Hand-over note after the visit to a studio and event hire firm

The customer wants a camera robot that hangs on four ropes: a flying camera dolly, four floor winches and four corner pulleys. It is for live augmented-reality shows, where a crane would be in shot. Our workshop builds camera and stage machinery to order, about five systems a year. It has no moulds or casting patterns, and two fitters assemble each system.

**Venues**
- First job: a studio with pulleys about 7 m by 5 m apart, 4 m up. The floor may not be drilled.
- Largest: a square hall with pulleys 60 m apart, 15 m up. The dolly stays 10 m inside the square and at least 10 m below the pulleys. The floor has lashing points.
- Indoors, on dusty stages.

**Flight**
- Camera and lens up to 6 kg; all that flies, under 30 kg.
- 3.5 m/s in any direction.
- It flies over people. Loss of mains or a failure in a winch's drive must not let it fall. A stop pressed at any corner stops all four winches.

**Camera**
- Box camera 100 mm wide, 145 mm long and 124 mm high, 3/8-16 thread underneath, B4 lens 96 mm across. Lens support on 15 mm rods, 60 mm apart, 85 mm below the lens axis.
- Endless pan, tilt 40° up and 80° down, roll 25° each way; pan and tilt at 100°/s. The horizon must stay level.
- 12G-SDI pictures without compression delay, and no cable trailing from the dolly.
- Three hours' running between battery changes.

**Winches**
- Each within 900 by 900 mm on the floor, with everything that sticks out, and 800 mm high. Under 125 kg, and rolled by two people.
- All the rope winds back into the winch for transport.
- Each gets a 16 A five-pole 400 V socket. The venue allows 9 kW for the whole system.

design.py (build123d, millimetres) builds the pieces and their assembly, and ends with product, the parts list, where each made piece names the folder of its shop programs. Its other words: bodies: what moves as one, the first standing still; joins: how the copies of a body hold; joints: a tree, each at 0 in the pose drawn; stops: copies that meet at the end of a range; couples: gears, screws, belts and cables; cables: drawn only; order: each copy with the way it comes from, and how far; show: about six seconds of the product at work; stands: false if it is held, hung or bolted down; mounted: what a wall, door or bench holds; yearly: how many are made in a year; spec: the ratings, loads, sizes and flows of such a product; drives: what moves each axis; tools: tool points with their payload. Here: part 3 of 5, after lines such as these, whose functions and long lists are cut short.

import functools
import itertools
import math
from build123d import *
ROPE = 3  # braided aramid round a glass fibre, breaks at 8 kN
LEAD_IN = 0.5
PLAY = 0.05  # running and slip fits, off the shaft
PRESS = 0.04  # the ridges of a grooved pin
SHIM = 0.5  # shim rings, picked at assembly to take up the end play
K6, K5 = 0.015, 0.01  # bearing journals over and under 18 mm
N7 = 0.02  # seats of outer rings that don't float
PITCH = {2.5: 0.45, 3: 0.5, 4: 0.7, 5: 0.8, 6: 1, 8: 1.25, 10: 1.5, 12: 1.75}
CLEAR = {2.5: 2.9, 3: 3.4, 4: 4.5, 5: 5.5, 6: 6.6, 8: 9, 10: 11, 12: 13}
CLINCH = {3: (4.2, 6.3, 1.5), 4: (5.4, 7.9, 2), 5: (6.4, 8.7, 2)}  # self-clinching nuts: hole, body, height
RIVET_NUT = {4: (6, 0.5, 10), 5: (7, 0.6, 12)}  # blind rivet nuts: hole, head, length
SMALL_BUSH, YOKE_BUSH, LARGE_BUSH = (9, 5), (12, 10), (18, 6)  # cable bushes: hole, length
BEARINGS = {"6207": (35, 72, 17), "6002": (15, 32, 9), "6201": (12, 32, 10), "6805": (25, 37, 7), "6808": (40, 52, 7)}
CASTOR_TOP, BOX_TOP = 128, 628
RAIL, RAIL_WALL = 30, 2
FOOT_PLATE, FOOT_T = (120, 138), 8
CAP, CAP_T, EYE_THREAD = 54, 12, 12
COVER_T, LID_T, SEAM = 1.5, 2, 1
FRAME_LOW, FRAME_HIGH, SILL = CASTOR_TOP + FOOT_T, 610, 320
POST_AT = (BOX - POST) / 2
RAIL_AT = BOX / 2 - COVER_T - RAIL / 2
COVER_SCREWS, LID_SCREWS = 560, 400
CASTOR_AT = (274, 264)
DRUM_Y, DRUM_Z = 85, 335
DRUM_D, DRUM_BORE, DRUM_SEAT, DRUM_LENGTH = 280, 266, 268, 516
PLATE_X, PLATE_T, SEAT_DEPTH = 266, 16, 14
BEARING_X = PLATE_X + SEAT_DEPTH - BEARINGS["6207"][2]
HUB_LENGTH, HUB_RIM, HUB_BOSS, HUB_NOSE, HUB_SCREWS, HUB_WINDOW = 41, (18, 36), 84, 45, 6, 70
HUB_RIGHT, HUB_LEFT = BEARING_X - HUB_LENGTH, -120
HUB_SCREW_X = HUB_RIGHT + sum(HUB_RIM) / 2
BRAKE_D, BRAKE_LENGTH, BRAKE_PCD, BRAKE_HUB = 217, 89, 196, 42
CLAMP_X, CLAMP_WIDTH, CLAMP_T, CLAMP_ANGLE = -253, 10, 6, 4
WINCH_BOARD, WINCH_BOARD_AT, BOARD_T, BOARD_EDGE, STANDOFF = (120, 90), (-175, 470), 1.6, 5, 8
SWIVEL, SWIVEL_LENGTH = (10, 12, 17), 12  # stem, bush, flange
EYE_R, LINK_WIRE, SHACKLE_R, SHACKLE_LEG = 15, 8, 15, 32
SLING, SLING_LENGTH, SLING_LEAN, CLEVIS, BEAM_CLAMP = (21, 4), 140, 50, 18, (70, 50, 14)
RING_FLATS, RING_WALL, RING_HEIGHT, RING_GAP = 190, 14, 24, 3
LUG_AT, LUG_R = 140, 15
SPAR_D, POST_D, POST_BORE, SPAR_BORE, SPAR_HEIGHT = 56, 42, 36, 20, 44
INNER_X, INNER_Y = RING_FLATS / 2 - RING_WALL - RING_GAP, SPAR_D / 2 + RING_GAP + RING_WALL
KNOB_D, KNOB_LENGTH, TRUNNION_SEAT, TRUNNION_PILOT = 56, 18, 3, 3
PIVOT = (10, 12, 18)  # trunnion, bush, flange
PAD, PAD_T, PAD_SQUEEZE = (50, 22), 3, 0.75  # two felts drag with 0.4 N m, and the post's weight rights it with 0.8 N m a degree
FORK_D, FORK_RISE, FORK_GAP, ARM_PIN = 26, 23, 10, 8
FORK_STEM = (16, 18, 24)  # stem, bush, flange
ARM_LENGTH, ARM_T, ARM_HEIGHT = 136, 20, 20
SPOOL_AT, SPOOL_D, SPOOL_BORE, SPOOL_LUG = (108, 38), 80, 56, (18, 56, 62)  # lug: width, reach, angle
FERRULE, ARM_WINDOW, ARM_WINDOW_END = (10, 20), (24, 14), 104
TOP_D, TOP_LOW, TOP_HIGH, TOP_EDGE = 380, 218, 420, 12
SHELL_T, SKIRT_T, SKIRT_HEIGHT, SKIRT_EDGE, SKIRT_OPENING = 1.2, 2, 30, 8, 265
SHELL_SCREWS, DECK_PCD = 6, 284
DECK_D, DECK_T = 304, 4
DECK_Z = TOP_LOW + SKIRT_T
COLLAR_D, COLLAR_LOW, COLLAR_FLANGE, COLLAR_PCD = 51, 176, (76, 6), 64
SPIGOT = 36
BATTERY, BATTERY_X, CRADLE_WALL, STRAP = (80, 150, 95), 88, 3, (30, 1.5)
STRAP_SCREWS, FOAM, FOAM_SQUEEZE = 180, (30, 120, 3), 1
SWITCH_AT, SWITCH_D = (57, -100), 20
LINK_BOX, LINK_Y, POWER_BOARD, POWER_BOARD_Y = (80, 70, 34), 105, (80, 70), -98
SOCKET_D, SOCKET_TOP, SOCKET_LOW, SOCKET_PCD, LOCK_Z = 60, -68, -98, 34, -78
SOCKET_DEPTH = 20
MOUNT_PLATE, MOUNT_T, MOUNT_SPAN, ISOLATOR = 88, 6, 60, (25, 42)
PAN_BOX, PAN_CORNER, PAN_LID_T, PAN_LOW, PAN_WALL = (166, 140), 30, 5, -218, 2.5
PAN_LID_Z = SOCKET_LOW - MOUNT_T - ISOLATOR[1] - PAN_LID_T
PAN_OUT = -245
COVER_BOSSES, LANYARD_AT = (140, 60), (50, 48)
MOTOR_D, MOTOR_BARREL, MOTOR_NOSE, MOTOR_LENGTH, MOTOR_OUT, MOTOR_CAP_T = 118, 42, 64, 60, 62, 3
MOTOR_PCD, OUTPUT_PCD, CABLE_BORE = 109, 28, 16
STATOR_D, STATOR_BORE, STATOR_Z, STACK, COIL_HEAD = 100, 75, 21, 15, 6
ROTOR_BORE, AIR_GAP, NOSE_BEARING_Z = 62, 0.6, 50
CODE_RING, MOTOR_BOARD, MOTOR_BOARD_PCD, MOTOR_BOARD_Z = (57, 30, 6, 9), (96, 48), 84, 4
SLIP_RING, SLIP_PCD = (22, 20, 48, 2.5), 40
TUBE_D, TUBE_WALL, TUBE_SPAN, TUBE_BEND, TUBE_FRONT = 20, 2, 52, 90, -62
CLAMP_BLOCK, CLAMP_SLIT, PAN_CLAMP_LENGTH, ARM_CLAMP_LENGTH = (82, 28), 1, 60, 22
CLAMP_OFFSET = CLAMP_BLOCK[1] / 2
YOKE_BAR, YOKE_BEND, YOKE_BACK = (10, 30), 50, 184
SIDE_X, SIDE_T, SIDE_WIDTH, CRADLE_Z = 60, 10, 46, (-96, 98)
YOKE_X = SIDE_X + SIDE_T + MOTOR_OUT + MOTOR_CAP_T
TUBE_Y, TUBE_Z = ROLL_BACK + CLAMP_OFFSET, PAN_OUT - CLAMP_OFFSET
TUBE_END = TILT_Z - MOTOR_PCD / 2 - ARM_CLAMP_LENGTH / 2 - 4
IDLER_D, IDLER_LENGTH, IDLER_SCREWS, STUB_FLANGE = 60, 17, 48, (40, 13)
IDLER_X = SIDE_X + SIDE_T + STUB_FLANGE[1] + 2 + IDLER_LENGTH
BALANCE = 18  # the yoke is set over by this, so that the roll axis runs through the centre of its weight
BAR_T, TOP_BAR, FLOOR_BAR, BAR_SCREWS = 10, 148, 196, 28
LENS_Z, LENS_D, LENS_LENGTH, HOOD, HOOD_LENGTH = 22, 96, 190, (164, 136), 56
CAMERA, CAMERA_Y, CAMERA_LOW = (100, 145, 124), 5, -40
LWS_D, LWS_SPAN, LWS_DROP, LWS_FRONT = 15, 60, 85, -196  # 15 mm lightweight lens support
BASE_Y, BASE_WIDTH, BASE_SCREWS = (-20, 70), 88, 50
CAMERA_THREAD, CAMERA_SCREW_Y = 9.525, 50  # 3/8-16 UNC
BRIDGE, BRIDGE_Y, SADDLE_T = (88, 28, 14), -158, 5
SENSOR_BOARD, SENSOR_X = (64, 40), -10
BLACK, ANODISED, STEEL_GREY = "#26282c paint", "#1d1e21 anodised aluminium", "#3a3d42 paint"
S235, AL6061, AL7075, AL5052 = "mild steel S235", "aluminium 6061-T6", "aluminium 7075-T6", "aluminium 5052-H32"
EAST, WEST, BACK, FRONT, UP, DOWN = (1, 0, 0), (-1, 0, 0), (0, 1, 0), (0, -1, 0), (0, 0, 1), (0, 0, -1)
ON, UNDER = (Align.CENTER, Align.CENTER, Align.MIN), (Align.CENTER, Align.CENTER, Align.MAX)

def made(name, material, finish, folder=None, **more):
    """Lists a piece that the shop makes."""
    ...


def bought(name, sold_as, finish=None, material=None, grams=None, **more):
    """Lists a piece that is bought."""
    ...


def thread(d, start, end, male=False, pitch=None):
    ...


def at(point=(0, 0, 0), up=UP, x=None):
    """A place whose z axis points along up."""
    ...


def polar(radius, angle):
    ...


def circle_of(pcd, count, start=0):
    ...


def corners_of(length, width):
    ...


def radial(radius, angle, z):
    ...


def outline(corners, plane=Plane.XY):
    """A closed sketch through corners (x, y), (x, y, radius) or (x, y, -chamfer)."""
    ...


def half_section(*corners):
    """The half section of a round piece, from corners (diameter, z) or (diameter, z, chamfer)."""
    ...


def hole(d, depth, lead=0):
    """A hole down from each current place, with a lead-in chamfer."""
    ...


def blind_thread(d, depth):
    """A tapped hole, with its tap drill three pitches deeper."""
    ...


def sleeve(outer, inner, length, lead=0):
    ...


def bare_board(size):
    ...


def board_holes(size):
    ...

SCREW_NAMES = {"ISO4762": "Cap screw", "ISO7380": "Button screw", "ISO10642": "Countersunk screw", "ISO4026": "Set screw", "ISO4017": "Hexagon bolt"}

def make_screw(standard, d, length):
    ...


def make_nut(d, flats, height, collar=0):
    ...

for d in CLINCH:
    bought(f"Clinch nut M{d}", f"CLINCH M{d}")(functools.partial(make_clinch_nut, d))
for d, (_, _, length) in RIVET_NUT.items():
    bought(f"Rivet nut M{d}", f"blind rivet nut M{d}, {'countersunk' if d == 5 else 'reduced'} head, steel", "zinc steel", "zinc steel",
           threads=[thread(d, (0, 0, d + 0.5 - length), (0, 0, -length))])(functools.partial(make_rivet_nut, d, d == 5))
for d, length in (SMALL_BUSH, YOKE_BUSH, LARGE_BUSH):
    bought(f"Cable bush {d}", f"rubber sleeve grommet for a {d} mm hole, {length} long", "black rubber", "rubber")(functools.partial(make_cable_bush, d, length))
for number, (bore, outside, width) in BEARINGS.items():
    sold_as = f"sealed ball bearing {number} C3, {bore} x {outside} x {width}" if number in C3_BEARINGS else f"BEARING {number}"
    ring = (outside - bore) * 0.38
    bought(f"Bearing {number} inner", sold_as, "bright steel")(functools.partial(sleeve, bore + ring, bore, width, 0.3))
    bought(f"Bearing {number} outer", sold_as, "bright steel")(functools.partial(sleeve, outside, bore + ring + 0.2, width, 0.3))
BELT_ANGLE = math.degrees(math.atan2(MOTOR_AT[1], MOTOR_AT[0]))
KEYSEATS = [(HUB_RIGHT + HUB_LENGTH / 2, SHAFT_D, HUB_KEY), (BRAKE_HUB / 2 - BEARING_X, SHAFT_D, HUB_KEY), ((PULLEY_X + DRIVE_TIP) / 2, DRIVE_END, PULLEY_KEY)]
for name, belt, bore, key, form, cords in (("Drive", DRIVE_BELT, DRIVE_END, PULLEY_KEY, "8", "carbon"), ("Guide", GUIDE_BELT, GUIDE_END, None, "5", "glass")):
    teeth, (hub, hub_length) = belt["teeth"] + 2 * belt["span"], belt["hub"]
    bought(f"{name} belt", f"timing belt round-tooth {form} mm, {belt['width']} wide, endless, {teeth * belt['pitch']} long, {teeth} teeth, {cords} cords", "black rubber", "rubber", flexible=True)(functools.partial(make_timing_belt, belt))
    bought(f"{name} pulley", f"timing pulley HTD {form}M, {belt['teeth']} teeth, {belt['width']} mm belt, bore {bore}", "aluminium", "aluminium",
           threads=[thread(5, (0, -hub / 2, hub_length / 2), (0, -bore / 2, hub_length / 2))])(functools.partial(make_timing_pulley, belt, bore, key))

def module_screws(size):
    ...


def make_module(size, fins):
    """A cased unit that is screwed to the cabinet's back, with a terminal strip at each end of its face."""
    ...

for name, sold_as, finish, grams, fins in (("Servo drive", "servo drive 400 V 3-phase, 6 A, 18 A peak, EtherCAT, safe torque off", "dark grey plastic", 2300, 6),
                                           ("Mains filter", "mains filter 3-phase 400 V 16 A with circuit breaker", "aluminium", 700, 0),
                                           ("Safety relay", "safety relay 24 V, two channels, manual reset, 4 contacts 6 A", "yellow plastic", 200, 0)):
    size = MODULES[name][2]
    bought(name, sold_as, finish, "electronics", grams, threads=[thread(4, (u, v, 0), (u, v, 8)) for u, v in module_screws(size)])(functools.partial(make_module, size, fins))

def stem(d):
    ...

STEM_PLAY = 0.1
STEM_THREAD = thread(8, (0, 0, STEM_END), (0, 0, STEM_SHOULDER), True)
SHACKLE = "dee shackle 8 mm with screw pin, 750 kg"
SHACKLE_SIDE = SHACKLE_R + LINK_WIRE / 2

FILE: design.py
@bought("Shackle pin", SHACKLE, "zinc steel", "steel", threads=[thread(LINK_WIRE, (0, 0, -2 * SHACKLE_SIDE), (0, 0, LINK_WIRE - 2 * SHACKLE_SIDE), True)])
def make_shackle_pin():
    return make_wing_screw(LINK_WIRE, 2 * SHACKLE_SIDE, 16)


@bought("Beam clamp", "rigging clamp for the studio's beams, with clevis, 750 kg", "black paint", "steel", threads=[thread(LINK_WIRE, (0, SHACKLE_SIDE - LINK_WIRE, 0), (0, SHACKLE_SIDE, 0))])
def make_beam_clamp():
    """The origin is the middle of its bolt."""
    with BuildPart() as clamp:
        with Locations((0, 0, CLEVIS)):
            Box(*BEAM_CLAMP, align=ON)
        for y in (LINK_WIRE - SHACKLE_SIDE, SHACKLE_SIDE):
            extrude(outline([(-11, -11, 9), (11, -11, 9), (16, CLEVIS), (-16, CLEVIS)], Plane.XZ.offset(-y)), LINK_WIRE)
        Cylinder(LINK_WIRE / 2, 2 * SHACKLE_SIDE, rotation=(90, 0, 0), mode=Mode.SUBTRACT)
    return clamp.part


@bought("Sling", "polyester webbing sling 21 mm with sewn eyes, 1000 kg", "#c9bfae fabric", "polyester webbing")
def make_sling():
    wide, thick = SLING
    with BuildPart() as sling:
        with BuildSketch(Plane.XZ):
            with Locations((0, SLING_LENGTH / 2)):
                Rectangle(2 * thick, SLING_LENGTH)
            with Locations((0, 0), (0, SLING_LENGTH)):
                Circle(LINK_WIRE / 2 + thick)
                Circle(LINK_WIRE / 2 + 0.05, mode=Mode.SUBTRACT)
        extrude(amount=wide / 2, both=True)
    return sling.part


# ======== Dolly: levelling ring and rope arms

LUGS = [135, 45, -45, -135]  # toward pulleys 1 to 4
TETHER_AT = polar(110, LUGS[1])


def trunnion_seat(reach, way):
    """A bush's seat, with its flange sunk, cut from outside through a wall of the ring."""
    with Locations(at(Vector(way) * reach, way)):
        hole(PIVOT[2] + 1, TRUNNION_SEAT)
        hole(PIVOT[1], RING_WALL + 2)


def trunnion_pilot(reach, way):
    with Locations(at(Vector(way) * reach, way)):
        hole(PIVOT[0], TRUNNION_PILOT)
        blind_thread(6, TRUNNION_PILOT + 13)


@made("Outer ring", AL7075, ANODISED)
def make_outer_ring():
    half = RING_FLATS / 2
    with BuildPart() as ring:
        with BuildSketch(Plane.XY.offset(-RING_HEIGHT / 2)) as band:
            RegularPolygon(half, 8, major_radius=False, rotation=22.5)
            fillet(band.vertices(), 14)
        extrude(amount=RING_HEIGHT)
        with BuildSketch(Plane.XY.offset(-RING_HEIGHT / 2)) as lugs:
            add(band.sketch)
            for angle in LUGS[:2]:
                SlotCenterToCenter(2 * LUG_AT, 2 * LUG_R, rotation=angle)
            fillet([v for v in lugs.vertices() if abs(math.hypot(v.X, v.Y) - math.hypot(half, LUG_R)) < 0.1], 8)
        extrude(amount=SWIVEL_LENGTH)
        with BuildSketch() as opening:
            RegularPolygon(half - RING_WALL, 8, major_radius=False, rotation=22.5)
            fillet(opening.vertices(), 10)
        extrude(amount=RING_HEIGHT, both=True, mode=Mode.SUBTRACT)
        with Locations(*[polar(LUG_AT, angle) for angle in LUGS]):
            hole(FORK_STEM[1], SWIVEL_LENGTH, LEAD_IN)
        for way in (EAST, WEST):
            trunnion_seat(half, way)
        with Locations(TETHER_AT):
            hole(6, SWIVEL_LENGTH)
    return ring.part


@made("Inner ring", AL7075, ANODISED)
def make_inner_ring():
    def lozenge(x, y, end, side, r):
        return outline([(a * u, b * v, r) for a, b in ((1, 1), (-1, 1), (-1, -1), (1, -1)) for u, v in [(x, end), (side, y)][::a * b]])

    with BuildPart() as ring:
        extrude(lozenge(INNER_X, INNER_Y, 14, 31, 8), RING_HEIGHT / 2, both=True)
        extrude(lozenge(46, INNER_Y - RING_WALL, 12, 24, 8), RING_HEIGHT, both=True, mode=Mode.SUBTRACT)
        for way in (FRONT, BACK):
            trunnion_seat(INNER_Y, way)
        for way in (EAST, WEST):
            trunnion_pilot(INNER_X, way)
    return ring.part


TRUNNION_SCREW = 40
KNOB_STAND = PAD_T - PAD_SQUEEZE
KNOB_REACH = RING_WALL + RING_GAP + TRUNNION_PILOT
TRUNNION_HEAD = TRUNNION_SCREW - KNOB_REACH - 11  # where its screw bears


@made("Trunnion", AL7075, ANODISED)
def make_trunnion():
    """The pivot pin with its damper knob; z = 0 is the face of the ring that carries its bearing."""
    journal = PIVOT[0] - PLAY
    shoulder, top = 1 + STEM_PLAY - TRUNNION_SEAT, KNOB_STAND + KNOB_LENGTH  # just clear of the bush's flange
    with BuildPart() as pin:
        revolve(half_section((CLEAR[6], -KNOB_REACH), (journal, -KNOB_REACH, 0.3), (journal, shoulder),
                             (12.5, shoulder), (12.5, KNOB_STAND), (KNOB_D, KNOB_STAND, LEAD_IN), (KNOB_D, top, 4), (11, top, LEAD_IN), (11, TRUNNION_HEAD), (CLEAR[6], TRUNNION_HEAD)), Axis.Z)
    return pin.part


@made("Friction pad", "felt", "#2c2c2e fabric")
def make_friction_pad():
    with BuildPart() as pad:
        with BuildSketch():
            RectangleRounded(*PAD, 4)
            Circle(7, mode=Mode.SUBTRACT)
        extrude(amount=PAD_T)
    return pad.part


FORK_TOP, FORK_FLOOR, FORK_SLOT = FORK_RISE + ARM_HEIGHT / 2, FORK_RISE - 16, FORK_GAP + 0.3


@made("Fork", "stainless steel 303", "blackened steel", threads=[STEM_THREAD])
def make_fork():
    with BuildPart() as fork:
        revolve(half_section(*stem(FORK_STEM[0]), (FORK_D, 0, LEAD_IN), (FORK_D, FORK_TOP, 2), (0, FORK_TOP)), Axis.Z)
        with Locations((0, 0, FORK_FLOOR)):
            Box(FORK_D, FORK_SLOT, FORK_TOP, align=ON, mode=Mode.SUBTRACT)
        with Locations(at((0, FORK_D / 2, FORK_RISE), BACK)):
            hole(ARM_PIN, FORK_D)
    return fork.part


@bought("Arm pin", "grooved pin ISO 8745 8 x 26", "bright steel", "steel")
def make_arm_pin():
    """The ridges beside its grooves bite in one cheek of the fork; they are drawn as a plain collar."""
    end, ridges = FORK_D / 2, ARM_PIN + PRESS
    with BuildPart() as pin:
        revolve(half_section((0, -end), (ridges, -end, LEAD_IN), (ridges, -FORK_GAP / 2 - 1), (ARM_PIN, -FORK_GAP / 2 - 1), (ARM_PIN, end, LEAD_IN), (0, end)), Axis.Z)
    return pin.part


TONGUE = 26


def arm_blank():
    """The rope comes in along -x; the ring above it stores the spare fibre."""
    width, reach, angle = SPOOL_LUG
    with BuildPart() as arm:
        with BuildSketch() as side:
            with Locations(((ARM_LENGTH - ARM_HEIGHT / 2) / 2, 0)):
                RectangleRounded(ARM_LENGTH + ARM_HEIGHT / 2, ARM_HEIGHT, ARM_HEIGHT / 2 - 3)
            with Locations(SPOOL_AT):
                Circle(SPOOL_D / 2)
                with Locations(Rot(0, 0, angle)):
                    RectangleRounded(reach, width, 5, align=(Align.MIN, Align.CENTER))
            fillet([v for v in side.vertices() if abs(math.dist((v.X, v.Y), SPOOL_AT) - SPOOL_D / 2) < 0.01 and (v.Y > SPOOL_AT[1] + 10 or v.Y < ARM_HEIGHT / 2 + 0.01)], 4.5)
            with Locations(SPOOL_AT):
                Circle(SPOOL_BORE / 2, mode=Mode.SUBTRACT)
            with Locations((ARM_WINDOW_END - ARM_WINDOW[0] / 2, 0)):  # the fibre comes out here
                RectangleRounded(*ARM_WINDOW, 2.5, mode=Mode.SUBTRACT)
            Circle((ARM_PIN + 0.1) / 2, mode=Mode.SUBTRACT)
        extrude(amount=ARM_T / 2, both=True)
    return arm.part


@made("Rope arm", AL7075, "#2e3035 anodised aluminium")
def make_rope_arm():
    with BuildPart() as arm:
        add(arm_blank())
        with Locations(at((0, 0, FORK_GAP / 2)), at((0, 0, -FORK_GAP / 2), DOWN)):
            Box(2 * TONGUE, 2 * ARM_HEIGHT, ARM_T, align=ON, mode=Mode.SUBTRACT)
        with Locations(at((ARM_LENGTH, 0, 0), EAST)):
            hole(FERRULE[0], FERRULE[1] + 3)
            hole(FERRULE[0] - PITCH[FERRULE[0]], ARM_LENGTH - ARM_WINDOW_END)
    return arm.part


@bought("Rope socket", "potted rope end socket for 3 mm aramid, M10 x 20", "stainless steel", "stainless steel", threads=[thread(FERRULE[0], (0, 0, -FERRULE[1]), (0, 0, 0), True)])
def make_rope_socket():  # stays on the rope, and is screwed out of the arm to rig or strike
    with BuildPart() as socket:
        add(make_nut(ROPE + 0.5, 13, 5))
        with Locations((0, 0, -FERRULE[1])):
            add(sleeve(FERRULE[0], ROPE + 0.5, FERRULE[1]))
    return socket.part


@bought("Tether eye", "eye screw M6, stainless", "stainless steel", "stainless steel", threads=[thread(6, (0, 0, -11), (0, 0, 0), True)])
def make_tether_eye():
    with BuildPart() as eye:
        revolve(half_section((0, -11), (6, -11, LEAD_IN), (6, 0), (12, 0), (12, 4, 1), (0, 4)), Axis.Z)
        with Locations((0, 0, 13)):
            Torus(9, 2.5, rotation=(90, 0, 0))
    return eye.part


# ======== Dolly: post and top drum

SPAR_LOW = SOCKET_TOP - SOCKET_DEPTH
CROSS_BOLTS = (SPAR_HEIGHT / 2 + 14, COLLAR_LOW + 20)


@made("Spar", AL7075, ANODISED)
def make_spar():
    half = SPAR_HEIGHT / 2
    with BuildPart() as spar:
        revolve(half_section((SPAR_BORE, SPAR_LOW, LEAD_IN), (POST_D - PLAY, SPAR_LOW, 1), (POST_D - PLAY, -half), (SPAR_D, -half, 3), (SPAR_D, half, 3), (POST_BORE - 0.2, half),
                             (POST_BORE - 0.2, half + SPIGOT, 1), (SPAR_BORE, half + SPIGOT, LEAD_IN)), Axis.Z)
        for way in (FRONT, BACK):
            trunnion_pilot(SPAR_D / 2, way)
        with Locations(at((0, -POST_D / 2, LOCK_Z), FRONT)):
            hole(8.2, POST_D)
        with Locations(*[at((0, side * POST_D / 2, CROSS_BOLTS[0]), (0, side, 0)) for side in (-1, 1)]):
            hole(6, POST_D / 2)
    return spar.part


@made("Post", AL6061, "#3b3b3e anodised aluminium")
def make_post():
    with BuildPart() as post:
        with Locations((0, 0, SPAR_HEIGHT / 2)):
            add(sleeve(POST_D, POST_BORE, DECK_Z - COLLAR_FLANGE[1] - SPAR_HEIGHT / 2))
        for z, d in zip(CROSS_BOLTS, (CLEAR[6], CLEAR[5])):
            with Locations(at((0, -POST_D / 2, z), FRONT)):
                hole(d, POST_D)
    return post.part


COLLAR_HOLES = circle_of(COLLAR_PCD, 4, 45)


@made("Collar", AL6061, ANODISED)
def make_collar():
    under = DECK_Z - COLLAR_FLANGE[1]
    with BuildPart() as collar:
        revolve(half_section((POST_D + 0.1, COLLAR_LOW, LEAD_IN), (COLLAR_D, COLLAR_LOW, 1), (COLLAR_D, under), (COLLAR_FLANGE[0], under, 1), (COLLAR_FLANGE[0], DECK_Z),
                             (POST_BORE - PLAY, DECK_Z), (POST_BORE - PLAY, DECK_Z + DECK_T, LEAD_IN), (26, DECK_Z + DECK_T, LEAD_IN), (26, under), (POST_D + 0.1, under)), Axis.Z)
        with Locations(*[(x, y, DECK_Z) for x, y in COLLAR_HOLES]):
            hole(5, COLLAR_FLANGE[1])
        with Locations(at((0, -COLLAR_D / 2, CROSS_BOLTS[1]), FRONT)):
            hole(CLEAR[5], COLLAR_D)
    return collar.part


STRAP_HOLES = corners_of(2 * BATTERY_X, STRAP_SCREWS)
LINK_HOLES = [(u, LINK_Y + v) for u, v in module_screws(LINK_BOX)]
POWER_HOLES = [(u, POWER_BOARD_Y + v) for u, v in board_holes(POWER_BOARD)]
RIM_HOLES = circle_of(DECK_PCD, SHELL_SCREWS)


@made("Deck", AL5052, "aluminium")
def make_deck():
    with BuildPart() as deck:
        with BuildSketch():
            Circle(DECK_D / 2)
            Circle((POST_BORE + 0.3) / 2, mode=Mode.SUBTRACT)
            for spots, d in ((COLLAR_HOLES, CLEAR[5]), (STRAP_HOLES, CLINCH[5][0]), (RIM_HOLES, CLINCH[4][0]), (LINK_HOLES, CLEAR[4]), (POWER_HOLES, 4.2), ([SWITCH_AT], SWITCH_D + 0.3)):
                with Locations(*spots):
                    Circle(d / 2, mode=Mode.SUBTRACT)
            with GridLocations(104, 0, 2, 1):  # air for the batteries
                SlotOverall(84, 20, rotation=90, mode=Mode.SUBTRACT)
        extrude(amount=DECK_T)
    return deck.part


SHELL_SCREW_Z = TOP_LOW + 21
SHELL_PLACES = [30 + 360 * k / SHELL_SCREWS for k in range(SHELL_SCREWS)]
SKIRT_D = TOP_D - 2 * (SHELL_T + RIVET_NUT[4][1])  # the shell sits on the heads of the rivet nuts


@made("Skirt", "aluminium 3003-H14", "#202124 paint")
def make_skirt():
    r, t = SKIRT_D / 2, SKIRT_T
    with BuildPart() as skirt:
        revolve(outline([(SKIRT_OPENING / 2, 0), (r, 0, SKIRT_EDGE), (r, SKIRT_HEIGHT), (r - t, SKIRT_HEIGHT), (r - t, t, SKIRT_EDGE - t), (SKIRT_OPENING / 2, t)], Plane.XZ), Axis.Z)
        with Locations(*[(x, y, t) for x, y in RIM_HOLES]):
            hole(CLEAR[4], t)
        with Locations(*[radial(r, angle, SHELL_SCREW_Z - TOP_LOW) for angle in SHELL_PLACES]):
            hole(RIVET_NUT[4][0], t + 1)
    return skirt.part


SHELL_HEIGHT = TOP_HIGH - TOP_LOW - SKIRT_EDGE - SEAM / 2


@made("Top shell", "aluminium 3003-H14", "#33343d paint")
def make_top_shell():
    """Drawn as it is spun, closed end down."""
    r, t = TOP_D / 2, SHELL_T
    with BuildPart() as shell:
        revolve(outline([(0, 0), (r, 0, TOP_EDGE), (r, SHELL_HEIGHT), (r - t, SHELL_HEIGHT), (r - t, t, TOP_EDGE - t), (0, t)], Plane.XZ), Axis.Z)
        with Locations(*[radial(r, angle, TOP_HIGH - SHELL_SCREW_Z) for angle in SHELL_PLACES]):
            hole(CLEAR[4], t + 1)
    return shell.part


CRADLE_FLOOR = 6


@made("Battery cradle", "PA12", "black plastic")
def make_battery_cradle():
    wide, long = BATTERY[0] + 0.6, BATTERY[1] + 0.6
    with BuildPart() as cradle:
        with BuildSketch():
            RectangleRounded(wide + 2 * CRADLE_WALL, long + 2 * CRADLE_WALL, 6)
        extrude(amount=30)
        with BuildSketch():
            RectangleRounded(STRAP[0], STRAP_SCREWS + 16, 5)
            with GridLocations(0, STRAP_SCREWS, 1, 2):
                Circle(CLEAR[5] / 2, mode=Mode.SUBTRACT)
        extrude(amount=CRADLE_FLOOR)
        with BuildSketch(Plane.XY.offset(CRADLE_FLOOR)):
            RectangleRounded(wide, long, 3)
        extrude(amount=30, mode=Mode.SUBTRACT)
        with BuildSketch():
            RectangleRounded(wide - 14, long - 30, 8)
        extrude(amount=CRADLE_FLOOR, mode=Mode.SUBTRACT)
    return cradle.part


STRAP_INSIDE, STRAP_END, STRAP_HEIGHT = BATTERY[1] / 2 + CRADLE_WALL + 1, STRAP_SCREWS / 2 + 8, BATTERY[2] + FOAM[2] - FOAM_SQUEEZE


@made("Battery strap", AL5052, "aluminium")
def make_battery_strap():
    (wide, t), y, high = STRAP, STRAP_INSIDE, STRAP_HEIGHT
    half = [(y, high, t), (y, 0, 2 * t), (STRAP_END, 0), (STRAP_END, t), (y + t, t, t), (y + t, high + t, 2 * t)]
    with BuildPart() as strap:
        extrude(outline(half + [(-c[0], *c[1:]) for c in half[::-1]], Plane.YZ), wide / 2, both=True)
        with Locations(*[(0, side * STRAP_SCREWS / 2, t) for side in (-1, 1)]):
            hole(CLEAR[5], t)
    return strap.part


@bought("Battery foam", "self-adhesive foam strip 30 x 120 x 3", "black rubber", "foam")
def make_battery_foam():
    with BuildPart() as foam:
        Box(*FOAM, align=UNDER)
    return foam.part


SWITCH = "round rocker switch 20 mm, two poles, 36 V DC 16 A, with ring nut"
bought("Battery switch nut", SWITCH, "black plastic", "PA6", threads=[thread(SWITCH_D, (0, 0, 0), (0, 0, 4), False, 1)])(functools.partial(sleeve, 25, SWITCH_D, 4))


@bought("Battery switch", SWITCH, "black plastic", "PA6", 9, threads=[thread(SWITCH_D, (0, 0, -12), (0, 0, 0), True, 1)])
def make_battery_switch():
    with BuildPart() as switch:
        revolve(half_section((0, -20), (SWITCH_D, -20, 1), (SWITCH_D, 0), (23, 0), (23, 2, 1), (17, 2), (17, -4), (0, -4)), Axis.Z)
        with Locations(*[(x, y, -20) for x, y in corners_of(8, 10)]):
            Box(4.8, 0.8, 8, align=UNDER)
    return switch.part


@bought("Battery switch rocker", SWITCH, "black plastic", "PA6", 1)
def make_battery_switch_rocker():
    with BuildPart() as rocker:
        extrude(outline([(-9, -4), (9, -4), (9, 2), (0, 2.5), (-9, 5)], Plane.XZ), 9, both=True)
        Cylinder(8.3, 12, mode=Mode.INTERSECT)
    return rocker.part


@bought("Battery", "lithium-ion battery pack 28.8 V 290 Wh, 20 A, with protection and thermistor", "black plastic", "lithium-ion cells in ABS", 1500)
def make_battery():
    with BuildPart() as battery:
        with BuildSketch():
            RectangleRounded(*BATTERY[:2], 5)
        extrude(amount=BATTERY[2])
        chamfer(battery.edges().group_by(Axis.Z)[-1], 4)
    return battery.part


bought("Video link", "fibre video and data link 12G-SDI, 9 to 36 V, 8 W", "dark grey paint", "electronics", 260,
       threads=[thread(4, (u, v, 0), (u, v, 8)) for u, v in module_screws(LINK_BOX)])(functools.partial(make_module, LINK_BOX, 0))


@made("Power board", "FR4", "green")
def make_power_board():
    return bare_board(POWER_BOARD)


# ======== Dolly: head mount and pan housing

SOCKET_HOLES = circle_of(SOCKET_PCD, 4)
MOUNT_HOLES = corners_of(MOUNT_SPAN, MOUNT_SPAN)
MOTOR_HOLES = circle_of(MOTOR_PCD, 4)
OUTPUT_HOLES = circle_of(OUTPUT_PCD, 4, 45)
COVER_SPOTS = corners_of(*COVER_BOSSES)

PAN_CAP_Z = PAN_OUT + MOTOR_OUT + MOTOR_CAP_T
LID_LEADS = [(-66, 0), (66, 0)]


@made("Head socket", AL6061, "#27407f anodised aluminium")
def make_head_socket():
    with BuildPart() as socket:
        revolve(half_section((SPAR_BORE, SOCKET_LOW, LEAD_IN), (SOCKET_D, SOCKET_LOW, LEAD_IN), (SOCKET_D, SOCKET_TOP, 2), (POST_D, SOCKET_TOP, 1), (POST_D, SPAR_LOW), (SPAR_BORE, SPAR_LOW)), Axis.Z)
        with Locations(*[(x, y, SPAR_LOW) for x, y in SOCKET_HOLES]):
            hole(5, SPAR_LOW - SOCKET_LOW)
        with Locations(at((0, -SOCKET_D / 2, LOCK_Z), FRONT)):
            hole(8.2, SOCKET_D / 2)
        with Locations(at((0, SOCKET_D / 2, LOCK_Z), BACK)):
            hole(8, SOCKET_D / 2)
    return socket.part


def make_wing_screw(d, length, span):
    with BuildPart() as screw:
        Cylinder(d / 2, length, align=UNDER)
        Cylinder(0.9 * d, 1.4 * d, align=ON)
        with BuildSketch(Plane.XZ):
            with Locations((0, 1.4 * d)):
                SlotOverall(span, 1.6 * d)
        extrude(amount=0.5 * d, both=True)
    return screw.part


bought("Lock screw", "wing screw M8 x 60, red grip", "#d8382c plastic", "steel and PA6", threads=[thread(8, (0, 0, -60), (0, 0, -45), True)])(functools.partial(make_wing_screw, 8, 60, 26))
bought("Wing screw", "wing screw M5 x 10, red grip", "#d8382c plastic", "steel and PA6", threads=[thread(5, (0, 0, -10), (0, 0, 0), True)])(functools.partial(make_wing_screw, 5, 10, 26))


@made("Mount plate", AL5052, ANODISED)
def make_mount_plate():
    with BuildPart() as plate:
        with BuildSketch():
            RectangleRounded(MOUNT_PLATE, MOUNT_PLATE, 14)
            for spots, d in (([(0, 0)], LARGE_BUSH[0]), (SOCKET_HOLES, CLEAR[5]), (MOUNT_HOLES, CLEAR[6])):
                with Locations(*spots):
                    Circle(d / 2, mode=Mode.SUBTRACT)
        extrude(amount=MOUNT_T)
    return plate.part


@bought("Isolator", "fail-safe vibration mount 25 x 42, M6 both ends", "black rubber", "steel and rubber", 42,
        threads=[thread(6, (0, 0, 0), (0, 0, 9)), thread(6, (0, 0, ISOLATOR[1]), (0, 0, ISOLATOR[1] - 9))])
def make_isolator():
    d, high = ISOLATOR
    with BuildPart() as mount:
        revolve(half_section((0, 0), (d, 0), (d, 5), (d - 7, 12), (d - 7, high - 12), (d, high - 5), (d, high), (0, high)), Axis.Z)
        with Locations(at((0, 0, high)), at(up=DOWN)):
            hole(6, 9)
    return mount.part


def pan_plan(inset, z=0, taper=0):
    """The pan housing's eight-sided plan."""
    x, y, corner = PAN_BOX[0] / 2 - inset, PAN_BOX[1] / 2 - inset, PAN_CORNER - 0.6 * inset + taper
    return outline([(a * u, b * v, 6) for a, b in ((1, 1), (-1, 1), (-1, -1), (1, -1)) for u, v in [(x, y - corner), (x - corner, y)][::a * b]], Plane.XY.offset(z))


@made("Pan lid", AL5052, ANODISED)
def make_pan_lid():
    with BuildPart() as lid:
        with BuildSketch():
            add(pan_plan(0))
            for spots, d in (([(0, 0)], LARGE_BUSH[0]), ([*MOUNT_HOLES, LANYARD_AT], CLEAR[6]), (MOTOR_HOLES + COVER_SPOTS, CLEAR[4]), (LID_LEADS, SMALL_BUSH[0])):
                with Locations(*spots):
                    Circle(d / 2, mode=Mode.SUBTRACT)
        extrude(amount=PAN_LID_T)
    return lid.part


@made("Pan cover", "PA12", "#33353b paint")
def make_pan_cover():  # one of two halves, which come off with the arm in place
    deep, slope = PAN_LID_Z - PAN_LOW, 7
    with BuildPart() as shell:
        for inset, mode in ((0, Mode.ADD), (PAN_WALL, Mode.SUBTRACT)):
            extrude(pan_plan(inset), deep - slope - inset / 2, DOWN, mode=mode)
            loft([pan_plan(inset, slope - deep + inset / 2), pan_plan(slope + inset / 2, inset - deep)], ruled=True, mode=mode)
        with Locations((0, 0, PAN_WALL - deep)):
            hole(MOTOR_D + 2, PAN_WALL)
        for x, y in COVER_SPOTS[2:]:  # bosses for the lid's screws
            with Locations((x, y, 0)):
                Cylinder(6, 14, align=UNDER)
                with Locations((math.copysign(5.5, x), 0, 0)):
                    Box(11, 6, 14, align=UNDER)
                hole(5, 14)
        with BuildSketch(Plane.XZ.offset(PAN_BOX[1] / 2)):  # sunk panel
            with Locations((0, -deep / 2 + 2)):
                RectangleRounded(92, 42, 4)
        extrude(amount=-1, mode=Mode.SUBTRACT)
        for side in (-1, 1):  # side panels with their vents
            with BuildSketch(Plane.YZ.offset(side * PAN_BOX[0] / 2)):
                with Locations((0, -deep / 2)):
                    with GridLocations(9, 0, 6, 1):
                        SlotOverall(28, 3, rotation=90)
            extrude(amount=PAN_WALL + 0.5, both=True, mode=Mode.SUBTRACT)
        split(bisect_by=Plane.XZ.offset(SEAM / 4))
    return shell.part


@bought("Insert M4", "INSERT M4x8")
def make_insert():
    with BuildPart() as insert:
        Cylinder(2.5, 8, align=UNDER)
        Hole(2)
    return insert.part


@made("Pillar", AL6061, "aluminium")
def make_pillar():
    return sleeve(8, CLEAR[4], PAN_LID_Z - PAN_CAP_Z)


# ======== Dolly: the torque motor of pan, roll and tilt; z = 0 is the housing's back, the output looks along +z

FRAMELESS = "frameless torque motor 100 x 15, bore 62, 2.4 N m, Hall sensors"
REAR_BEARING_Z, WAVE_ROOM = 0, 1


@made("Motor housing", AL6061, ANODISED)
def make_motor_housing():
    _, seat, width = BEARINGS["6808"]
    stack_top, coil_top = STATOR_Z + STACK, STATOR_Z + STACK + COIL_HEAD + 1.5
    with BuildPart() as housing:
        revolve(half_section((STATOR_D + PLAY, 0, LEAD_IN), (MOTOR_D, 0, LEAD_IN), (MOTOR_D, MOTOR_BARREL), (MOTOR_NOSE, MOTOR_LENGTH), (48, MOTOR_LENGTH, LEAD_IN), (48, NOSE_BEARING_Z + width),
                             (seat - N7, NOSE_BEARING_Z + width), (seat - N7, NOSE_BEARING_Z), (72, NOSE_BEARING_Z), (97, coil_top), (97, stack_top), (STATOR_D + PLAY, stack_top)), Axis.Z)
        with Locations(*[at((x, y, 0), DOWN) for x, y in MOTOR_HOLES]):
            blind_thread(4, 14)
    return housing.part


LEAD_HOLE = (0, -33)
BOARD_HOLES = circle_of(MOTOR_BOARD_PCD, 3, 90)
SLIP_HOLES = circle_of(SLIP_PCD + 4, 2, 90)


@made("Motor cap", AL6061, ANODISED)
@made("Tilt cap", AL6061, "#b3a07c anodised aluminium", folder="motor_cap")
def make_motor_cap():
    _, seat, width = BEARINGS["6805"]
    top = REAR_BEARING_Z + width
    with BuildPart() as cap:
        revolve(half_section((33, -MOTOR_CAP_T, 0.3), (MOTOR_D, -MOTOR_CAP_T, LEAD_IN), (MOTOR_D, 0), (STATOR_D, 0), (STATOR_D, MOTOR_BOARD_Z - 2, LEAD_IN), (46, MOTOR_BOARD_Z - 2), (46, top, LEAD_IN),
                             (seat, top, LEAD_IN), (seat, REAR_BEARING_Z - WAVE_ROOM), (33, REAR_BEARING_Z - WAVE_ROOM)), Axis.Z)
        with Locations(*MOTOR_HOLES):
            hole(CLEAR[4], MOTOR_CAP_T)
        with Locations(*[(x, y, MOTOR_BOARD_Z - 2) for x, y in BOARD_HOLES + SLIP_HOLES]):
            hole(3, MOTOR_CAP_T + MOTOR_BOARD_Z - 2)
        with Locations((*LEAD_HOLE, MOTOR_BOARD_Z - 2)):
            hole(*SMALL_BUSH)
    return cap.part


@made("Motor shaft", AL7075, "aluminium")
def make_motor_shaft():
    rear, nose, (_, code, thick, code_z) = BEARINGS["6805"], BEARINGS["6808"], CODE_RING
    shoulder, rotor_top = REAR_BEARING_Z + rear[2], STATOR_Z + STACK + 2
    with BuildPart() as shaft:
        revolve(half_section((CABLE_BORE, REAR_BEARING_Z, LEAD_IN), (rear[0] + K6, REAR_BEARING_Z, LEAD_IN), (rear[0] + K6, shoulder), (28.5, shoulder), (28.5, code_z), (code - PLAY, code_z, 0.3), (code - PLAY, code_z + thick),
                             (ROTOR_BORE - 0.04, code_z + thick, LEAD_IN), (ROTOR_BORE - 0.04, rotor_top), (66, rotor_top), (66, rotor_top + 2), (43.5, rotor_top + 2), (43.5, NOSE_BEARING_Z),
                             (nose[0] + K6, NOSE_BEARING_Z), (nose[0] + K6, MOTOR_OUT, LEAD_IN), (CABLE_BORE, MOTOR_OUT, LEAD_IN)), Axis.Z)
        with Locations(*[(x, y, MOTOR_OUT) for x, y in OUTPUT_HOLES]):
            blind_thread(5, 13)
    return shaft.part


@bought("Stator", FRAMELESS, "steel", "laminated silicon steel", 255)
def make_stator():
    with BuildPart() as stack:
        add(sleeve(STATOR_D, STATOR_BORE, STACK))
        with PolarLocations(STATOR_BORE / 2, 24):
            Box(2.4, 1.2, STACK, align=ON, mode=Mode.SUBTRACT)
    return stack.part


@bought("Windings", FRAMELESS, "copper", "copper, potted", 250)
def make_windings():
    with BuildPart() as coils:
        with Locations((0, 0, -COIL_HEAD), (0, 0, STACK)):
            add(sleeve(STATOR_D - 5, STATOR_BORE + 2.6, COIL_HEAD, 1.8))
    return coils.part


@bought("Rotor", FRAMELESS, "nickel", "steel ring with neodymium magnets", 177)
def make_rotor():
    with BuildPart() as rotor:
        with Locations((0, 0, -2)):
            add(sleeve(STATOR_BORE - 2 * AIR_GAP, ROTOR_BORE, STACK + 4))
            with PolarLocations(STATOR_BORE / 2 - AIR_GAP, 28):
                Box(6, 0.5, STACK + 4, align=ON, mode=Mode.SUBTRACT)
    return rotor.part


bought("Code ring", "ring magnet 57 x 30 x 6, N42SH, two poles, magnetised across its diameter", "nickel", "sintered neodymium magnet", 83)(functools.partial(sleeve, *CODE_RING[:3]))
# It preloads the two bearings with 80 N, and is drawn as a plain ring of its fitted height
bought("Wave washer", "wave spring washer for a 37 mm bearing, 36.5 x 31 x 0.3, 2.5 free", "blackened steel", "spring steel", 1)(functools.partial(sleeve, 36.5, 31, WAVE_ROOM))
bought("Board spacer", "nylon spacer 6 x 3.2 x 2", "white plastic", "PA6")(functools.partial(sleeve, 6, 3.2, 2))


@made("Motor board", "FR4", "green")
def make_motor_board():
    with BuildPart() as board:
        with BuildSketch():
            Circle(MOTOR_BOARD[0] / 2)
            Circle(MOTOR_BOARD[1] / 2, mode=Mode.SUBTRACT)
            with Locations(*BOARD_HOLES):
                Circle(1.6, mode=Mode.SUBTRACT)
            with Locations(LEAD_HOLE):
                Circle(3.5, mode=Mode.SUBTRACT)
        extrude(amount=BOARD_T)
    return board.part


SLIP = "capsule slip ring 22 mm, 12 ways 10 A and one 12G-SDI channel, gold contacts"


@bought("Slip ring", SLIP, "black plastic", "plastic and brass", 30)
def make_slip_ring():
    d, length, _, thick = SLIP_RING
    with BuildPart() as ring:
        with BuildSketch():
            SlotCenterToCenter(SLIP_PCD + 4, 10, rotation=90)
            Circle(19)
            with Locations(*SLIP_HOLES):
                Circle(CLEAR[3] / 2, mode=Mode.SUBTRACT)
        extrude(amount=thick)
        Cylinder(d / 2, length, align=ON)
        Cylinder(4.05, length - 4, align=ON, mode=Mode.SUBTRACT)
    return ring.part


@bought("Slip ring rotor", SLIP, "black plastic", "plastic and brass", 8)
def make_slip_ring_rotor():
    with BuildPart() as rotor:
        revolve(half_section((0, -12), (CABLE_BORE - PLAY, -12, LEAD_IN), (CABLE_BORE - PLAY, -0.2), (8, -0.2), (8, SLIP_RING[1] - 4.1), (0, SLIP_RING[1] - 4.1)), Axis.Z)
    return rotor.part


# ======== Dolly: pan arm, yoke and cradle


def tube_clamp(length, holes):
    """One half of a clamp: the tubes run along z, CLAMP_OFFSET from its back at y = 0. The screws between them draw the halves shut."""
    half, high = CLAMP_BLOCK[0] / 2, CLAMP_OFFSET - CLAMP_SLIT / 2
    with BuildPart() as block:
        with BuildSketch():
            add(outline([(-half, 0, 8), (half, 0, 8), (half, high), (-half, high)]))
            with Locations((0, CLAMP_OFFSET)):
                with GridLocations(TUBE_SPAN, 0, 2, 1):
                    Circle(TUBE_D / 2, mode=Mode.SUBTRACT)
        extrude(amount=length / 2, both=True)
        for spots, d in holes:
            with Locations(*[at((x, high, z), BACK) for x, z in spots]):
                hole(d, high)
    return block.part


@made("Pan clamp", AL6061, ANODISED)
def make_pan_clamp():
    return tube_clamp(PAN_CLAMP_LENGTH, [(OUTPUT_HOLES, CLEAR[5]), ([(0, 0)], YOKE_BUSH[0])])


@made("Arm clamp", AL6061, ANODISED)
def make_arm_clamp():
    return tube_clamp(ARM_CLAMP_LENGTH, [([(0, 0)], CLEAR[4])])


@made("Arm tube", AL6061, "#18191b anodised aluminium")
def make_arm_tube():
    with BuildPart() as tube:
        with BuildLine(Plane.YZ):
            FilletPolyline((TUBE_FRONT, TUBE_Z), (TUBE_Y, TUBE_Z), (TUBE_Y, TUBE_END), radius=TUBE_BEND)
        with BuildSketch(Plane(at((0, TUBE_FRONT, TUBE_Z), BACK))):
            Circle(TUBE_D / 2)
            Circle(TUBE_D / 2 - TUBE_WALL, mode=Mode.SUBTRACT)
        sweep()
    return tube.part


@bought("Tube plug", "ribbed round tube plug 20 x 2", "black plastic", "TPE")
def make_tube_plug():
    ribs = TUBE_D - 2 * TUBE_WALL + 0.5
    with BuildPart() as plug:
        revolve(half_section((0, -10), (ribs, -10, 1), (ribs, 0), (TUBE_D, 0), (TUBE_D, 4, 1.5), (0, 4)), Axis.Z)
    return plug.part


YOKE_TIPS = (-MOTOR_D / 2 - 4, -IDLER_D / 2 - 2)


@made("Yoke", AL6061, ANODISED)
def make_yoke():
    """The origin is the cradle's middle, on the tilt axis."""
    (t, high), (left, right) = YOKE_BAR, YOKE_TIPS
    inner = [(-YOKE_X, left), (-YOKE_X, YOKE_BACK, YOKE_BEND - t / 2), (IDLER_X, YOKE_BACK, YOKE_BEND - t / 2), (IDLER_X, right)]
    outer = [(IDLER_X + t, right), (IDLER_X + t, YOKE_BACK + t, YOKE_BEND + t / 2), (-YOKE_X - t, YOKE_BACK + t, YOKE_BEND + t / 2), (-YOKE_X - t, left)]
    with BuildPart() as yoke:
        extrude(outline(inner + outer), high / 2, both=True)
        for spots, d in ((OUTPUT_HOLES, CLEAR[5]), ([(0, 0)], YOKE_BUSH[0])):
            with Locations(*[at((u - BALANCE, YOKE_BACK, v), FRONT) for u, v in spots]):
                hole(d, t)
        with Locations(*[at((-YOKE_X - t, side * MOTOR_PCD / 2, 0), WEST) for side in (-1, 1)]):
            hole(CLEAR[4], t)
        with Locations(at((-YOKE_X - t, 0, 0), WEST)):
            hole(*YOKE_BUSH)
        with Locations(*[at((IDLER_X + t, side * IDLER_SCREWS / 2, 0), EAST) for side in (-1, 1)]):
            hole(CLEAR[5], t)
    return yoke.part


IDLER_SEAT = BEARINGS["6805"][2] + 2


@made("Idler", AL6061, ANODISED)
def make_idler():
    """Carries the cradle's right side; its bearing floats, to take up the yoke's width as bent."""
    seat, floor = BEARINGS["6805"][1], IDLER_LENGTH - IDLER_SEAT
    with BuildPart() as idler:
        revolve(half_section((0, 0), (IDLER_D, 0, 1), (IDLER_D, IDLER_LENGTH, 1), (seat, IDLER_LENGTH, LEAD_IN), (seat, floor), (0, floor)), Axis.Z)
        with Locations(*[at((x, y, 0), DOWN) for x, y in circle_of(IDLER_SCREWS, 2)]):
            hole(5, IDLER_LENGTH)
    return idler.part


@made("Stub axle", "stainless steel 303", "stainless steel")
def make_stub_axle():
    journal, _, width = BEARINGS["6805"]
    (d, thick), shoulder = STUB_FLANGE, IDLER_X - IDLER_LENGTH - SIDE_X - SIDE_T
    with BuildPart() as stub:
        revolve(half_section((0, -4), (CABLE_BORE - PLAY, -4, LEAD_IN), (CABLE_BORE - PLAY, 0), (d, 0, LEAD_IN), (d, thick, LEAD_IN), (28.5, thick), (28.5, shoulder), (journal + K6, shoulder),
                             (journal + K6, shoulder + width, LEAD_IN), (0, shoulder + width)), Axis.Z)
        with Locations(*[at((x, y, 0), DOWN) for x, y in OUTPUT_HOLES]):
            blind_thread(5, 7.5)
    return stub.part


@made("Cradle side", AL6061, ANODISED)
def make_cradle_side():
    """Drawn as it stands, with the head's y along x."""
    low, high = CRADLE_Z
    with BuildPart() as side:
        with BuildSketch():
            with Locations((0, (low + high) / 2)):
                Rectangle(SIDE_WIDTH, high - low)
            with GridLocations(0, 108, 1, 2):
                SlotOverall(50, 22, rotation=90, mode=Mode.SUBTRACT)
            Circle(CABLE_BORE / 2, mode=Mode.SUBTRACT)
            with Locations(*OUTPUT_HOLES):
                Circle(CLEAR[5] / 2, mode=Mode.SUBTRACT)
        extrude(amount=SIDE_T)
        with Locations(*[at((x * BAR_SCREWS / 2, z, SIDE_T / 2), way) for x in (-1, 1) for z, way in ((low, FRONT), (high, BACK))]):
            blind_thread(4, 12)
    return side.part


BAR_HOLES = corners_of(2 * SIDE_X + SIDE_T, BAR_SCREWS)
BASE_HOLES = [(side * BASE_SCREWS / 2, 0) for side in (-1, 1)]
SENSOR_HOLES = [(SENSOR_X + x, y) for x, y in board_holes(SENSOR_BOARD)[::2]]


def cradle_bar(length, holes):
    with BuildPart() as bar:
        with BuildSketch():
            RectangleRounded(length, SIDE_WIDTH, 8)
            for spots, d in ((BAR_HOLES, CLEAR[4]), *holes):
                with Locations(*spots):
                    Circle(d / 2, mode=Mode.SUBTRACT)
        extrude(amount=BAR_T)
    return bar.part


@made("Top bar", AL6061, ANODISED)
def make_top_bar():
    return cradle_bar(TOP_BAR, [(SENSOR_HOLES, 3)])


@made("Floor bar", AL6061, ANODISED)
def make_floor_bar():
    return cradle_bar(FLOOR_BAR, [(BASE_HOLES, CLEAR[6])])


@made("Sensor board", "FR4", "green")
def make_sensor_board():
    with BuildPart() as board:
        with BuildSketch():
            RectangleRounded(*SENSOR_BOARD, 3)
            with Locations(*board_holes(SENSOR_BOARD)[::2]):
                Circle(1.6, mode=Mode.SUBTRACT)
        extrude(amount=BOARD_T)
    return board.part


LWS_Z = LENS_Z - LWS_DROP
BASE_WAIST = 22


@made("Camera base", AL6061, ANODISED)
def make_camera_base():
    """Drawn on end: x across, y up as in the cradle, z forward from its rear face."""
    low, top, half, length = CRADLE_Z[0], CAMERA_LOW, BASE_WIDTH / 2, BASE_Y[1] - BASE_Y[0]
    with BuildPart() as base:
        with BuildSketch():
            add(outline([(-half + 8, low, 3), (half - 8, low, 3), (half, low + 20, 8), (half, top, 3), (-half, top, 3), (-half, low + 20, 8)]))
            with Locations((0, LWS_Z)):
                with GridLocations(LWS_SPAN, 0, 2, 1):
                    Circle((LWS_D + 0.05) / 2, mode=Mode.SUBTRACT)
        extrude(amount=length)
        with Locations(*[at((x, low, BASE_Y[1] + y), FRONT) for x, y in BASE_HOLES]):
            blind_thread(6, 14)
        with Locations(at((0, low, BASE_Y[1] - CAMERA_SCREW_Y), FRONT)):
            hole(10.2, top - low)
            hole(BASE_WAIST, top - low - 10)
        with Locations(*[at((side * half, LWS_Z, length - 14), (side, 0, 0)) for side in (-1, 1)]):
            hole(5, half - LWS_SPAN / 2)
    return base.part


@bought("Camera screw", "camera screw 3/8-16 UNC x 17", "stainless steel", "stainless steel", threads=[thread(CAMERA_THREAD, (0, 0, -17), (0, 0, -8), True, 1.588)])
def make_camera_screw():
    with BuildPart() as screw:
        revolve(half_section((0, -17), (CAMERA_THREAD, -17, 0.8), (CAMERA_THREAD, 0), (19, 0), (19, 4, 1), (0, 4)), Axis.Z)
        with Locations((0, 0, 4)):
            Box(19, 2, 2, align=UNDER, mode=Mode.SUBTRACT)
    return screw.part


@made("Lens rod", AL6061, "#18191b anodised aluminium")
def make_lens_rod():
    length = BASE_Y[1] - LWS_FRONT
    with BuildPart() as rod:
        revolve(half_section((0, 0), (LWS_D, 0, 1), (LWS_D, length, 1), (0, length)), Axis.Z)
    return rod.part


@made("Lens bridge", AL6061, ANODISED)
def make_lens_bridge():
    wide, high, thick = BRIDGE
    with BuildPart() as bridge:
        with BuildSketch():
            RectangleRounded(wide, high, 6)
            with GridLocations(LWS_SPAN, 0, 2, 1):
                Circle((LWS_D + 0.05) / 2, mode=Mode.SUBTRACT)
            Circle(2.5, mode=Mode.SUBTRACT)
        extrude(amount=thick)
        with Locations(*[at((side * wide / 2, 0, thick / 2), (side, 0, 0)) for side in (-1, 1)]):
            hole(5, (wide - LWS_SPAN) / 2)
    return bridge.part


@made("Lens saddle", AL5052, ANODISED)
def make_lens_saddle():
    with BuildPart() as saddle:
        with BuildSketch():
            add(outline([(-13, -14, 4), (13, -14, 4), (13, 20, 8), (26, 34, 3), (26, 52), (-26, 52), (-26, 34, 3), (-13, 20, 8)]))
            with Locations((0, LWS_DROP)):
                Circle(LENS_D / 2, mode=Mode.SUBTRACT)
            SlotOverall(16, CLEAR[5], rotation=90, mode=Mode.SUBTRACT)
        extrude(amount=SADDLE_T)
    return saddle.part


@bought("Camera", "box camera 2/3 inch UHD, B4 mount, 11 to 34 V, 28 W", "#2b2d31 paint", "electronics in magnesium", 2300,
        threads=[thread(CAMERA_THREAD, (0, CAMERA_SCREW_Y, CAMERA_LOW), (0, CAMERA_SCREW_Y, CAMERA_LOW + 9), False, 1.588), thread(50, (0, CAMERA_Y, LENS_Z), (0, CAMERA_Y + 8, LENS_Z), False, 1)])
def make_camera():
    wide, long, high = CAMERA
    with BuildPart() as camera:
        with Locations((0, CAMERA_Y + long / 2, CAMERA_LOW)):
            Box(wide, long, high, align=ON)
        fillet(camera.edges().filter_by(Axis.Y), 8)
        chamfer(camera.edges().group_by(Axis.Y)[-1], 4)
        with Locations(at((0, CAMERA_Y, LENS_Z), FRONT)):  # B4 lens mount, its breech ring as a thread
            hole(50, 8)
        with Locations(at((0, CAMERA_SCREW_Y, CAMERA_LOW), DOWN)):
            hole(CAMERA_THREAD, 9)
        with Locations(*[at((x, CAMERA_Y + long, z), BACK) for x in (-30, -10, 10) for z in (0, 28)]):  # BNC and power sockets
            Cylinder(5, 10, align=ON)
        with Locations(*[(side * wide / 2, CAMERA_Y + 70 + 9 * k, LENS_Z + 20) for side in (-1, 1) for k in range(6)]):
            Box(3, 4, 44, mode=Mode.SUBTRACT)
    return camera.part


LENS = "broadcast wide zoom lens 14 x 4.3, B4 mount, with servo drive and hood"


@bought("Lens", LENS, "#222327 paint", "glass in aluminium", 1500, threads=[thread(50, (0, 0, -8), (0, 0, 0), True, 1)])
def make_lens():
    rings = [(0, -8), (50, -8), (50, 0), (62, 0), (62, 16), (76, 20), (76, 44), (80, 44), (80, 58), (76, 58), (76, 66), (83, 66), (83, 96), (79, 96), (79, 106), (90, 110), (90, 146), (86, 146), (86, 152), (LENS_D, 158)]
    with BuildPart() as lens:
        revolve(half_section(*rings, (LENS_D, LENS_LENGTH + 14, 1), (88, LENS_LENGTH + 14), (78, LENS_LENGTH + 4), (58, LENS_LENGTH), (58, LENS_LENGTH - 6), (0, LENS_LENGTH - 6)), Axis.Z)
    return lens.part


@bought("Lens glass", LENS, "#10161a plastic", "glass", 60)
def make_lens_glass():
    with BuildPart() as glass:
        with BuildSketch(Plane.XZ):
            with BuildLine():
                Polyline((0, 14), (0, 0), (29, 0), (29, 6))
                TangentArc((0, 14), (29, 6), tangent=(1, 0))
            make_face()
        revolve(axis=Axis.Z)
    return glass.part


@bought("Lens drive", LENS, "#55575c paint", "plastic and steel", 350)
def make_lens_drive():
    grip = [(36, 22, 54, -58), (53, 34, 72, -61), (90, 38, 80, -64), (128, 34, 70, -62), (142, 22, 50, -59)]  # along the lens, wide, high, centre
    with BuildPart() as drive:
        for z, wide, high, x in grip:
            with BuildSketch(Plane.XY.offset(z)):
                with Locations((x, 0)):
                    RectangleRounded(wide, high, 0.42 * wide)
        loft()
        with Locations((-50, 0, 81)):
            Box(28, 30, 26)
        Cylinder(41.5, 200, align=ON, mode=Mode.SUBTRACT)
        with Locations((0, 0, 106)):
            Cylinder(45.5, 50, align=ON, mode=Mode.SUBTRACT)
    return drive.part


@bought("Lens hood", LENS, "#34373f plastic", "ABS", 130)
def make_lens_hood():
    (wide, high), wall = HOOD, 3
    with BuildPart() as hood:
        for inset, mode in ((0, Mode.ADD), (wall, Mode.SUBTRACT)):
            for z, narrow, corner in ((12 + inset, 26, 44), (30, 6, 32), (HOOD_LENGTH, 0, 22)):
                with BuildSketch(Plane.XY.offset(z)):
                    RectangleRounded(wide - 1.6 * narrow - 2 * inset, high - 0.7 * narrow - 2 * inset, corner - inset)
            loft(mode=mode)
        Cylinder(LENS_D / 2 + 5, 13, align=ON)
        Cylinder(LENS_D / 2, HOOD_LENGTH, align=ON, mode=Mode.SUBTRACT)
    return hood.part


# ======== Putting it together

COPIES, BODIES, JOINS, JOINTS, COUPLES, STOPS, DRIVES, ORDER, CABLES = {}, {"frame": []}, [], [], [], [], [], [], []


def xyz(vector):
    return [round(v, 5) for v in vector]


def point(place, spot=(0, 0, 0)):
    return xyz((place * Pos(*spot)).position)


def heading(place, way=UP):
    return xyz((place * Pos(*way)).position - place.position)


def join(kind, one, *others):
    JOINS.extend([one, other, kind] for other in others)


def joint(name, on, place, kind="hinge", way=UP, moves=None, **more):
    JOINTS.append(dict(name=name, type=kind, on=on, moves=moves or name, at=point(place), axis=heading(place, way), **more))


def cable(d, colour, *runs):
    """runs: (body, frame, point, point, ...); a point may be (point, direction)."""
    through = [[body, point(frame, spot[0]), heading(frame, spot[1])] if len(spot) == 2 else [body, point(frame, spot)] for body, frame, *spots in runs for spot in spots]
    CABLES.append({"d": d, "finish": colour, "through": through})


class Bench:
    """A group that is built aside. Places and directions are given in its frame."""

    def __init__(self, name, frame, body):
        self.name, self.frame, self.body, self.steps = name, frame, body, []

    def copy(self, piece, place, body=None):
        COPIES.setdefault(piece, []).append(self.frame * place)
        BODIES.setdefault(body or self.body, []).append(f"{piece}-{len(COPIES[piece])}")
        return BODIES[body or self.body][-1]

    def step(self, names, way, travel, **how):
        move = how or ({"from": heading(self.frame, way), "travel": travel} if self.steps else {})
        self.steps.append({"put": list(names), **move})
        return names

    def put(self, piece, place=Pos(), way=UP, travel=100, body=None, **how):
        return self.step([self.copy(piece, place, body)], way, travel, **how)[0]

    def each(self, piece, places, way=UP, travel=100, body=None):
        return self.step([self.copy(piece, place, body) for place in places], way, travel)

    def unit(self, pieces, place, way=UP, travel=100, turned=0):
        """The parts of one bought unit; pieces: names, or (name, body) for a part that turns."""
        return self.step([self.copy(p, place) if isinstance(p, str) else self.copy(p[0], place * Rot(0, 0, turned), p[1]) for p in pieces], way, travel)

    def bearing(self, number, place, inner, outer, way, travel=30):
        return self.unit([(f"Bearing {number} inner", inner), (f"Bearing {number} outer", outer)], place, way, travel)

    def screws(self, size, places, body=None, then=()):
        """Each goes in along its own axis; those that stand alike go in one step. then: the moves that lead on to the open."""
        standard, sizes = size.split()
        d, length = map(int, sizes[1:].split("x"))
        piece, ways = f"{SCREW_NAMES[standard]} {sizes}", {}
        bought(piece, size)(functools.partial(make_screw, standard, d, length))
        for place in places:
            ways.setdefault(tuple(heading(place)), []).append(place)
        for way, alike in ways.items():
            how = {"path": [heading(self.frame, move) for move in (Vector(way) * (length + 2), *then)]} if then else {}
            self.step([self.copy(piece, place, body) for place in alike], way, length + 2, **how)

    def take(self, group, way=UP, travel=300, **how):
        ORDER.append({"group": group.name, "steps": group.steps})
        self.step(["@" + group.name], way, travel, **how)


def across(x, spot=(0, 0), way=1, turn=0):
    """A place on an axis parallel to the drum's; spot is measured from the drum's axis."""
    return at((x, DRUM_Y + spot[0], DRUM_Z + spot[1]), (way, 0, 0), (0, *polar(1, turn)))


def build_frame(n, site):
    frame = Bench(f"frame {n}", site, "frame")
    turns = [Rot(0, 0, 90 * k) for k in range(4)]
    corner = [turn * Pos(POST_AT, POST_AT) for turn in turns]
    flips = [Rot(0, 0, 0), Rot(0, 180, 0), Rot(0, 0, 180), Rot(180, 0, 0)]

    def rail(turn, z):
        return turn * at((0, -RAIL_AT, z), WEST, UP)

    posts, feet = [], []
    for k, flip in enumerate(flips):  # MAG welded in a jig
        feet.append(frame.put("Foot plate", Pos(0, 0, CASTOR_TOP + FOOT_T / 2) * flip * Pos(*CASTOR_AT, -FOOT_T / 2), DOWN))
        posts.append(frame.put("Frame post", corner[k] * Pos(0, 0, (FRAME_LOW + BOX_TOP - CAP_T) / 2)))
        join("weld", posts[k], feet[k], frame.put("Post cap", corner[k] * Pos(0, 0, BOX_TOP - CAP_T)))
    rails = {}
    for z, sides in ((FRAME_LOW + RAIL / 2, range(4)), (SILL - RAIL / 2, [0]), (FRAME_HIGH - RAIL / 2, range(4))):
        for k in sides:
            rails[z, k] = frame.put("Frame rail", rail(turns[k], z), heading(turns[k], FRONT))
            join("weld", rails[z, k], posts[(k + 2) % 4], posts[(k + 3) % 4])
    low = FRAME_LOW + RAIL / 2
    for bearer in frame.each("Bearer", [at((side * (PLATE_X + PLATE_T / 2), 0, low), BACK, UP) for side in (-1, 1)], UP, 80):
        join("weld", bearer, rails[low, 0], rails[low, 2])
    for (z, k), name in rails.items():  # set after coating, so that they bite into bare steel
        place, ends = rail(turns[k], z), (-1, 1)
        faces = [(FRONT, COVER_SCREWS, ends), (EAST, LID_SCREWS, ends if z > low else ()),
                 (WEST, LID_SCREWS, [1] if low < z < SILL else ends if k == 0 or (z, k) == (low, 2) else ())]
        for way, span, used in faces:
            if used:
                join("crimp", name, *frame.each("Rivet nut M5", [place * at(Vector(way) * RAIL / 2 + Vector(0, 0, end * span / 2), way) for end in used], heading(place, way), 14))
    return frame, corner


def build_drum(n, site):
    drum = Bench(f"drum {n}", site * across(0, turn=BELT_ANGLE), f"winch {n}")
    shaft = drum.put("Drum shaft")
    keys = [at((d / 2 - key[3], 0, z), EAST, UP) for z, d, key in KEYSEATS]
    join("press", shaft, drum.put("Hub key", keys[0], EAST, 20))
    right = drum.put("Drum hub", Pos(0, 0, HUB_RIGHT), UP, 130)
    tube = drum.put("Rope drum", Pos(), DOWN, 600)
    drum.screws("ISO7380 M6x16", [radial(DRUM_D / 2, 30 + 360 * k / HUB_SCREWS, HUB_SCREW_X) for k in range(HUB_SCREWS)])
    join("glue", tube, right, drum.put("Drum hub", at((0, 0, HUB_LEFT), DOWN), DOWN, 200))
    drum.put("Drum spacer", Pos(0, 0, BRAKE_HUB + SHIM - BEARING_X), DOWN, 160)
    drum.put("Drum shim", Pos(0, 0, BRAKE_HUB - BEARING_X), DOWN, 100)
    join("press", shaft, drum.put("Hub key", keys[1], EAST, 20))
    join("linked", tube, drum.put("Rope coil", in_place="wound"))
    drum.put("Rope clamp", Pos(0, 0, CLAMP_X - CLAMP_WIDTH / 2), EAST, 20)
    drum.screws("ISO7380 M4x12", [radial(DRUM_D / 2 + CLAMP_T, side * CLAMP_ANGLE, CLAMP_X) for side in (-1, 1)])
    return drum, shaft, keys[2]
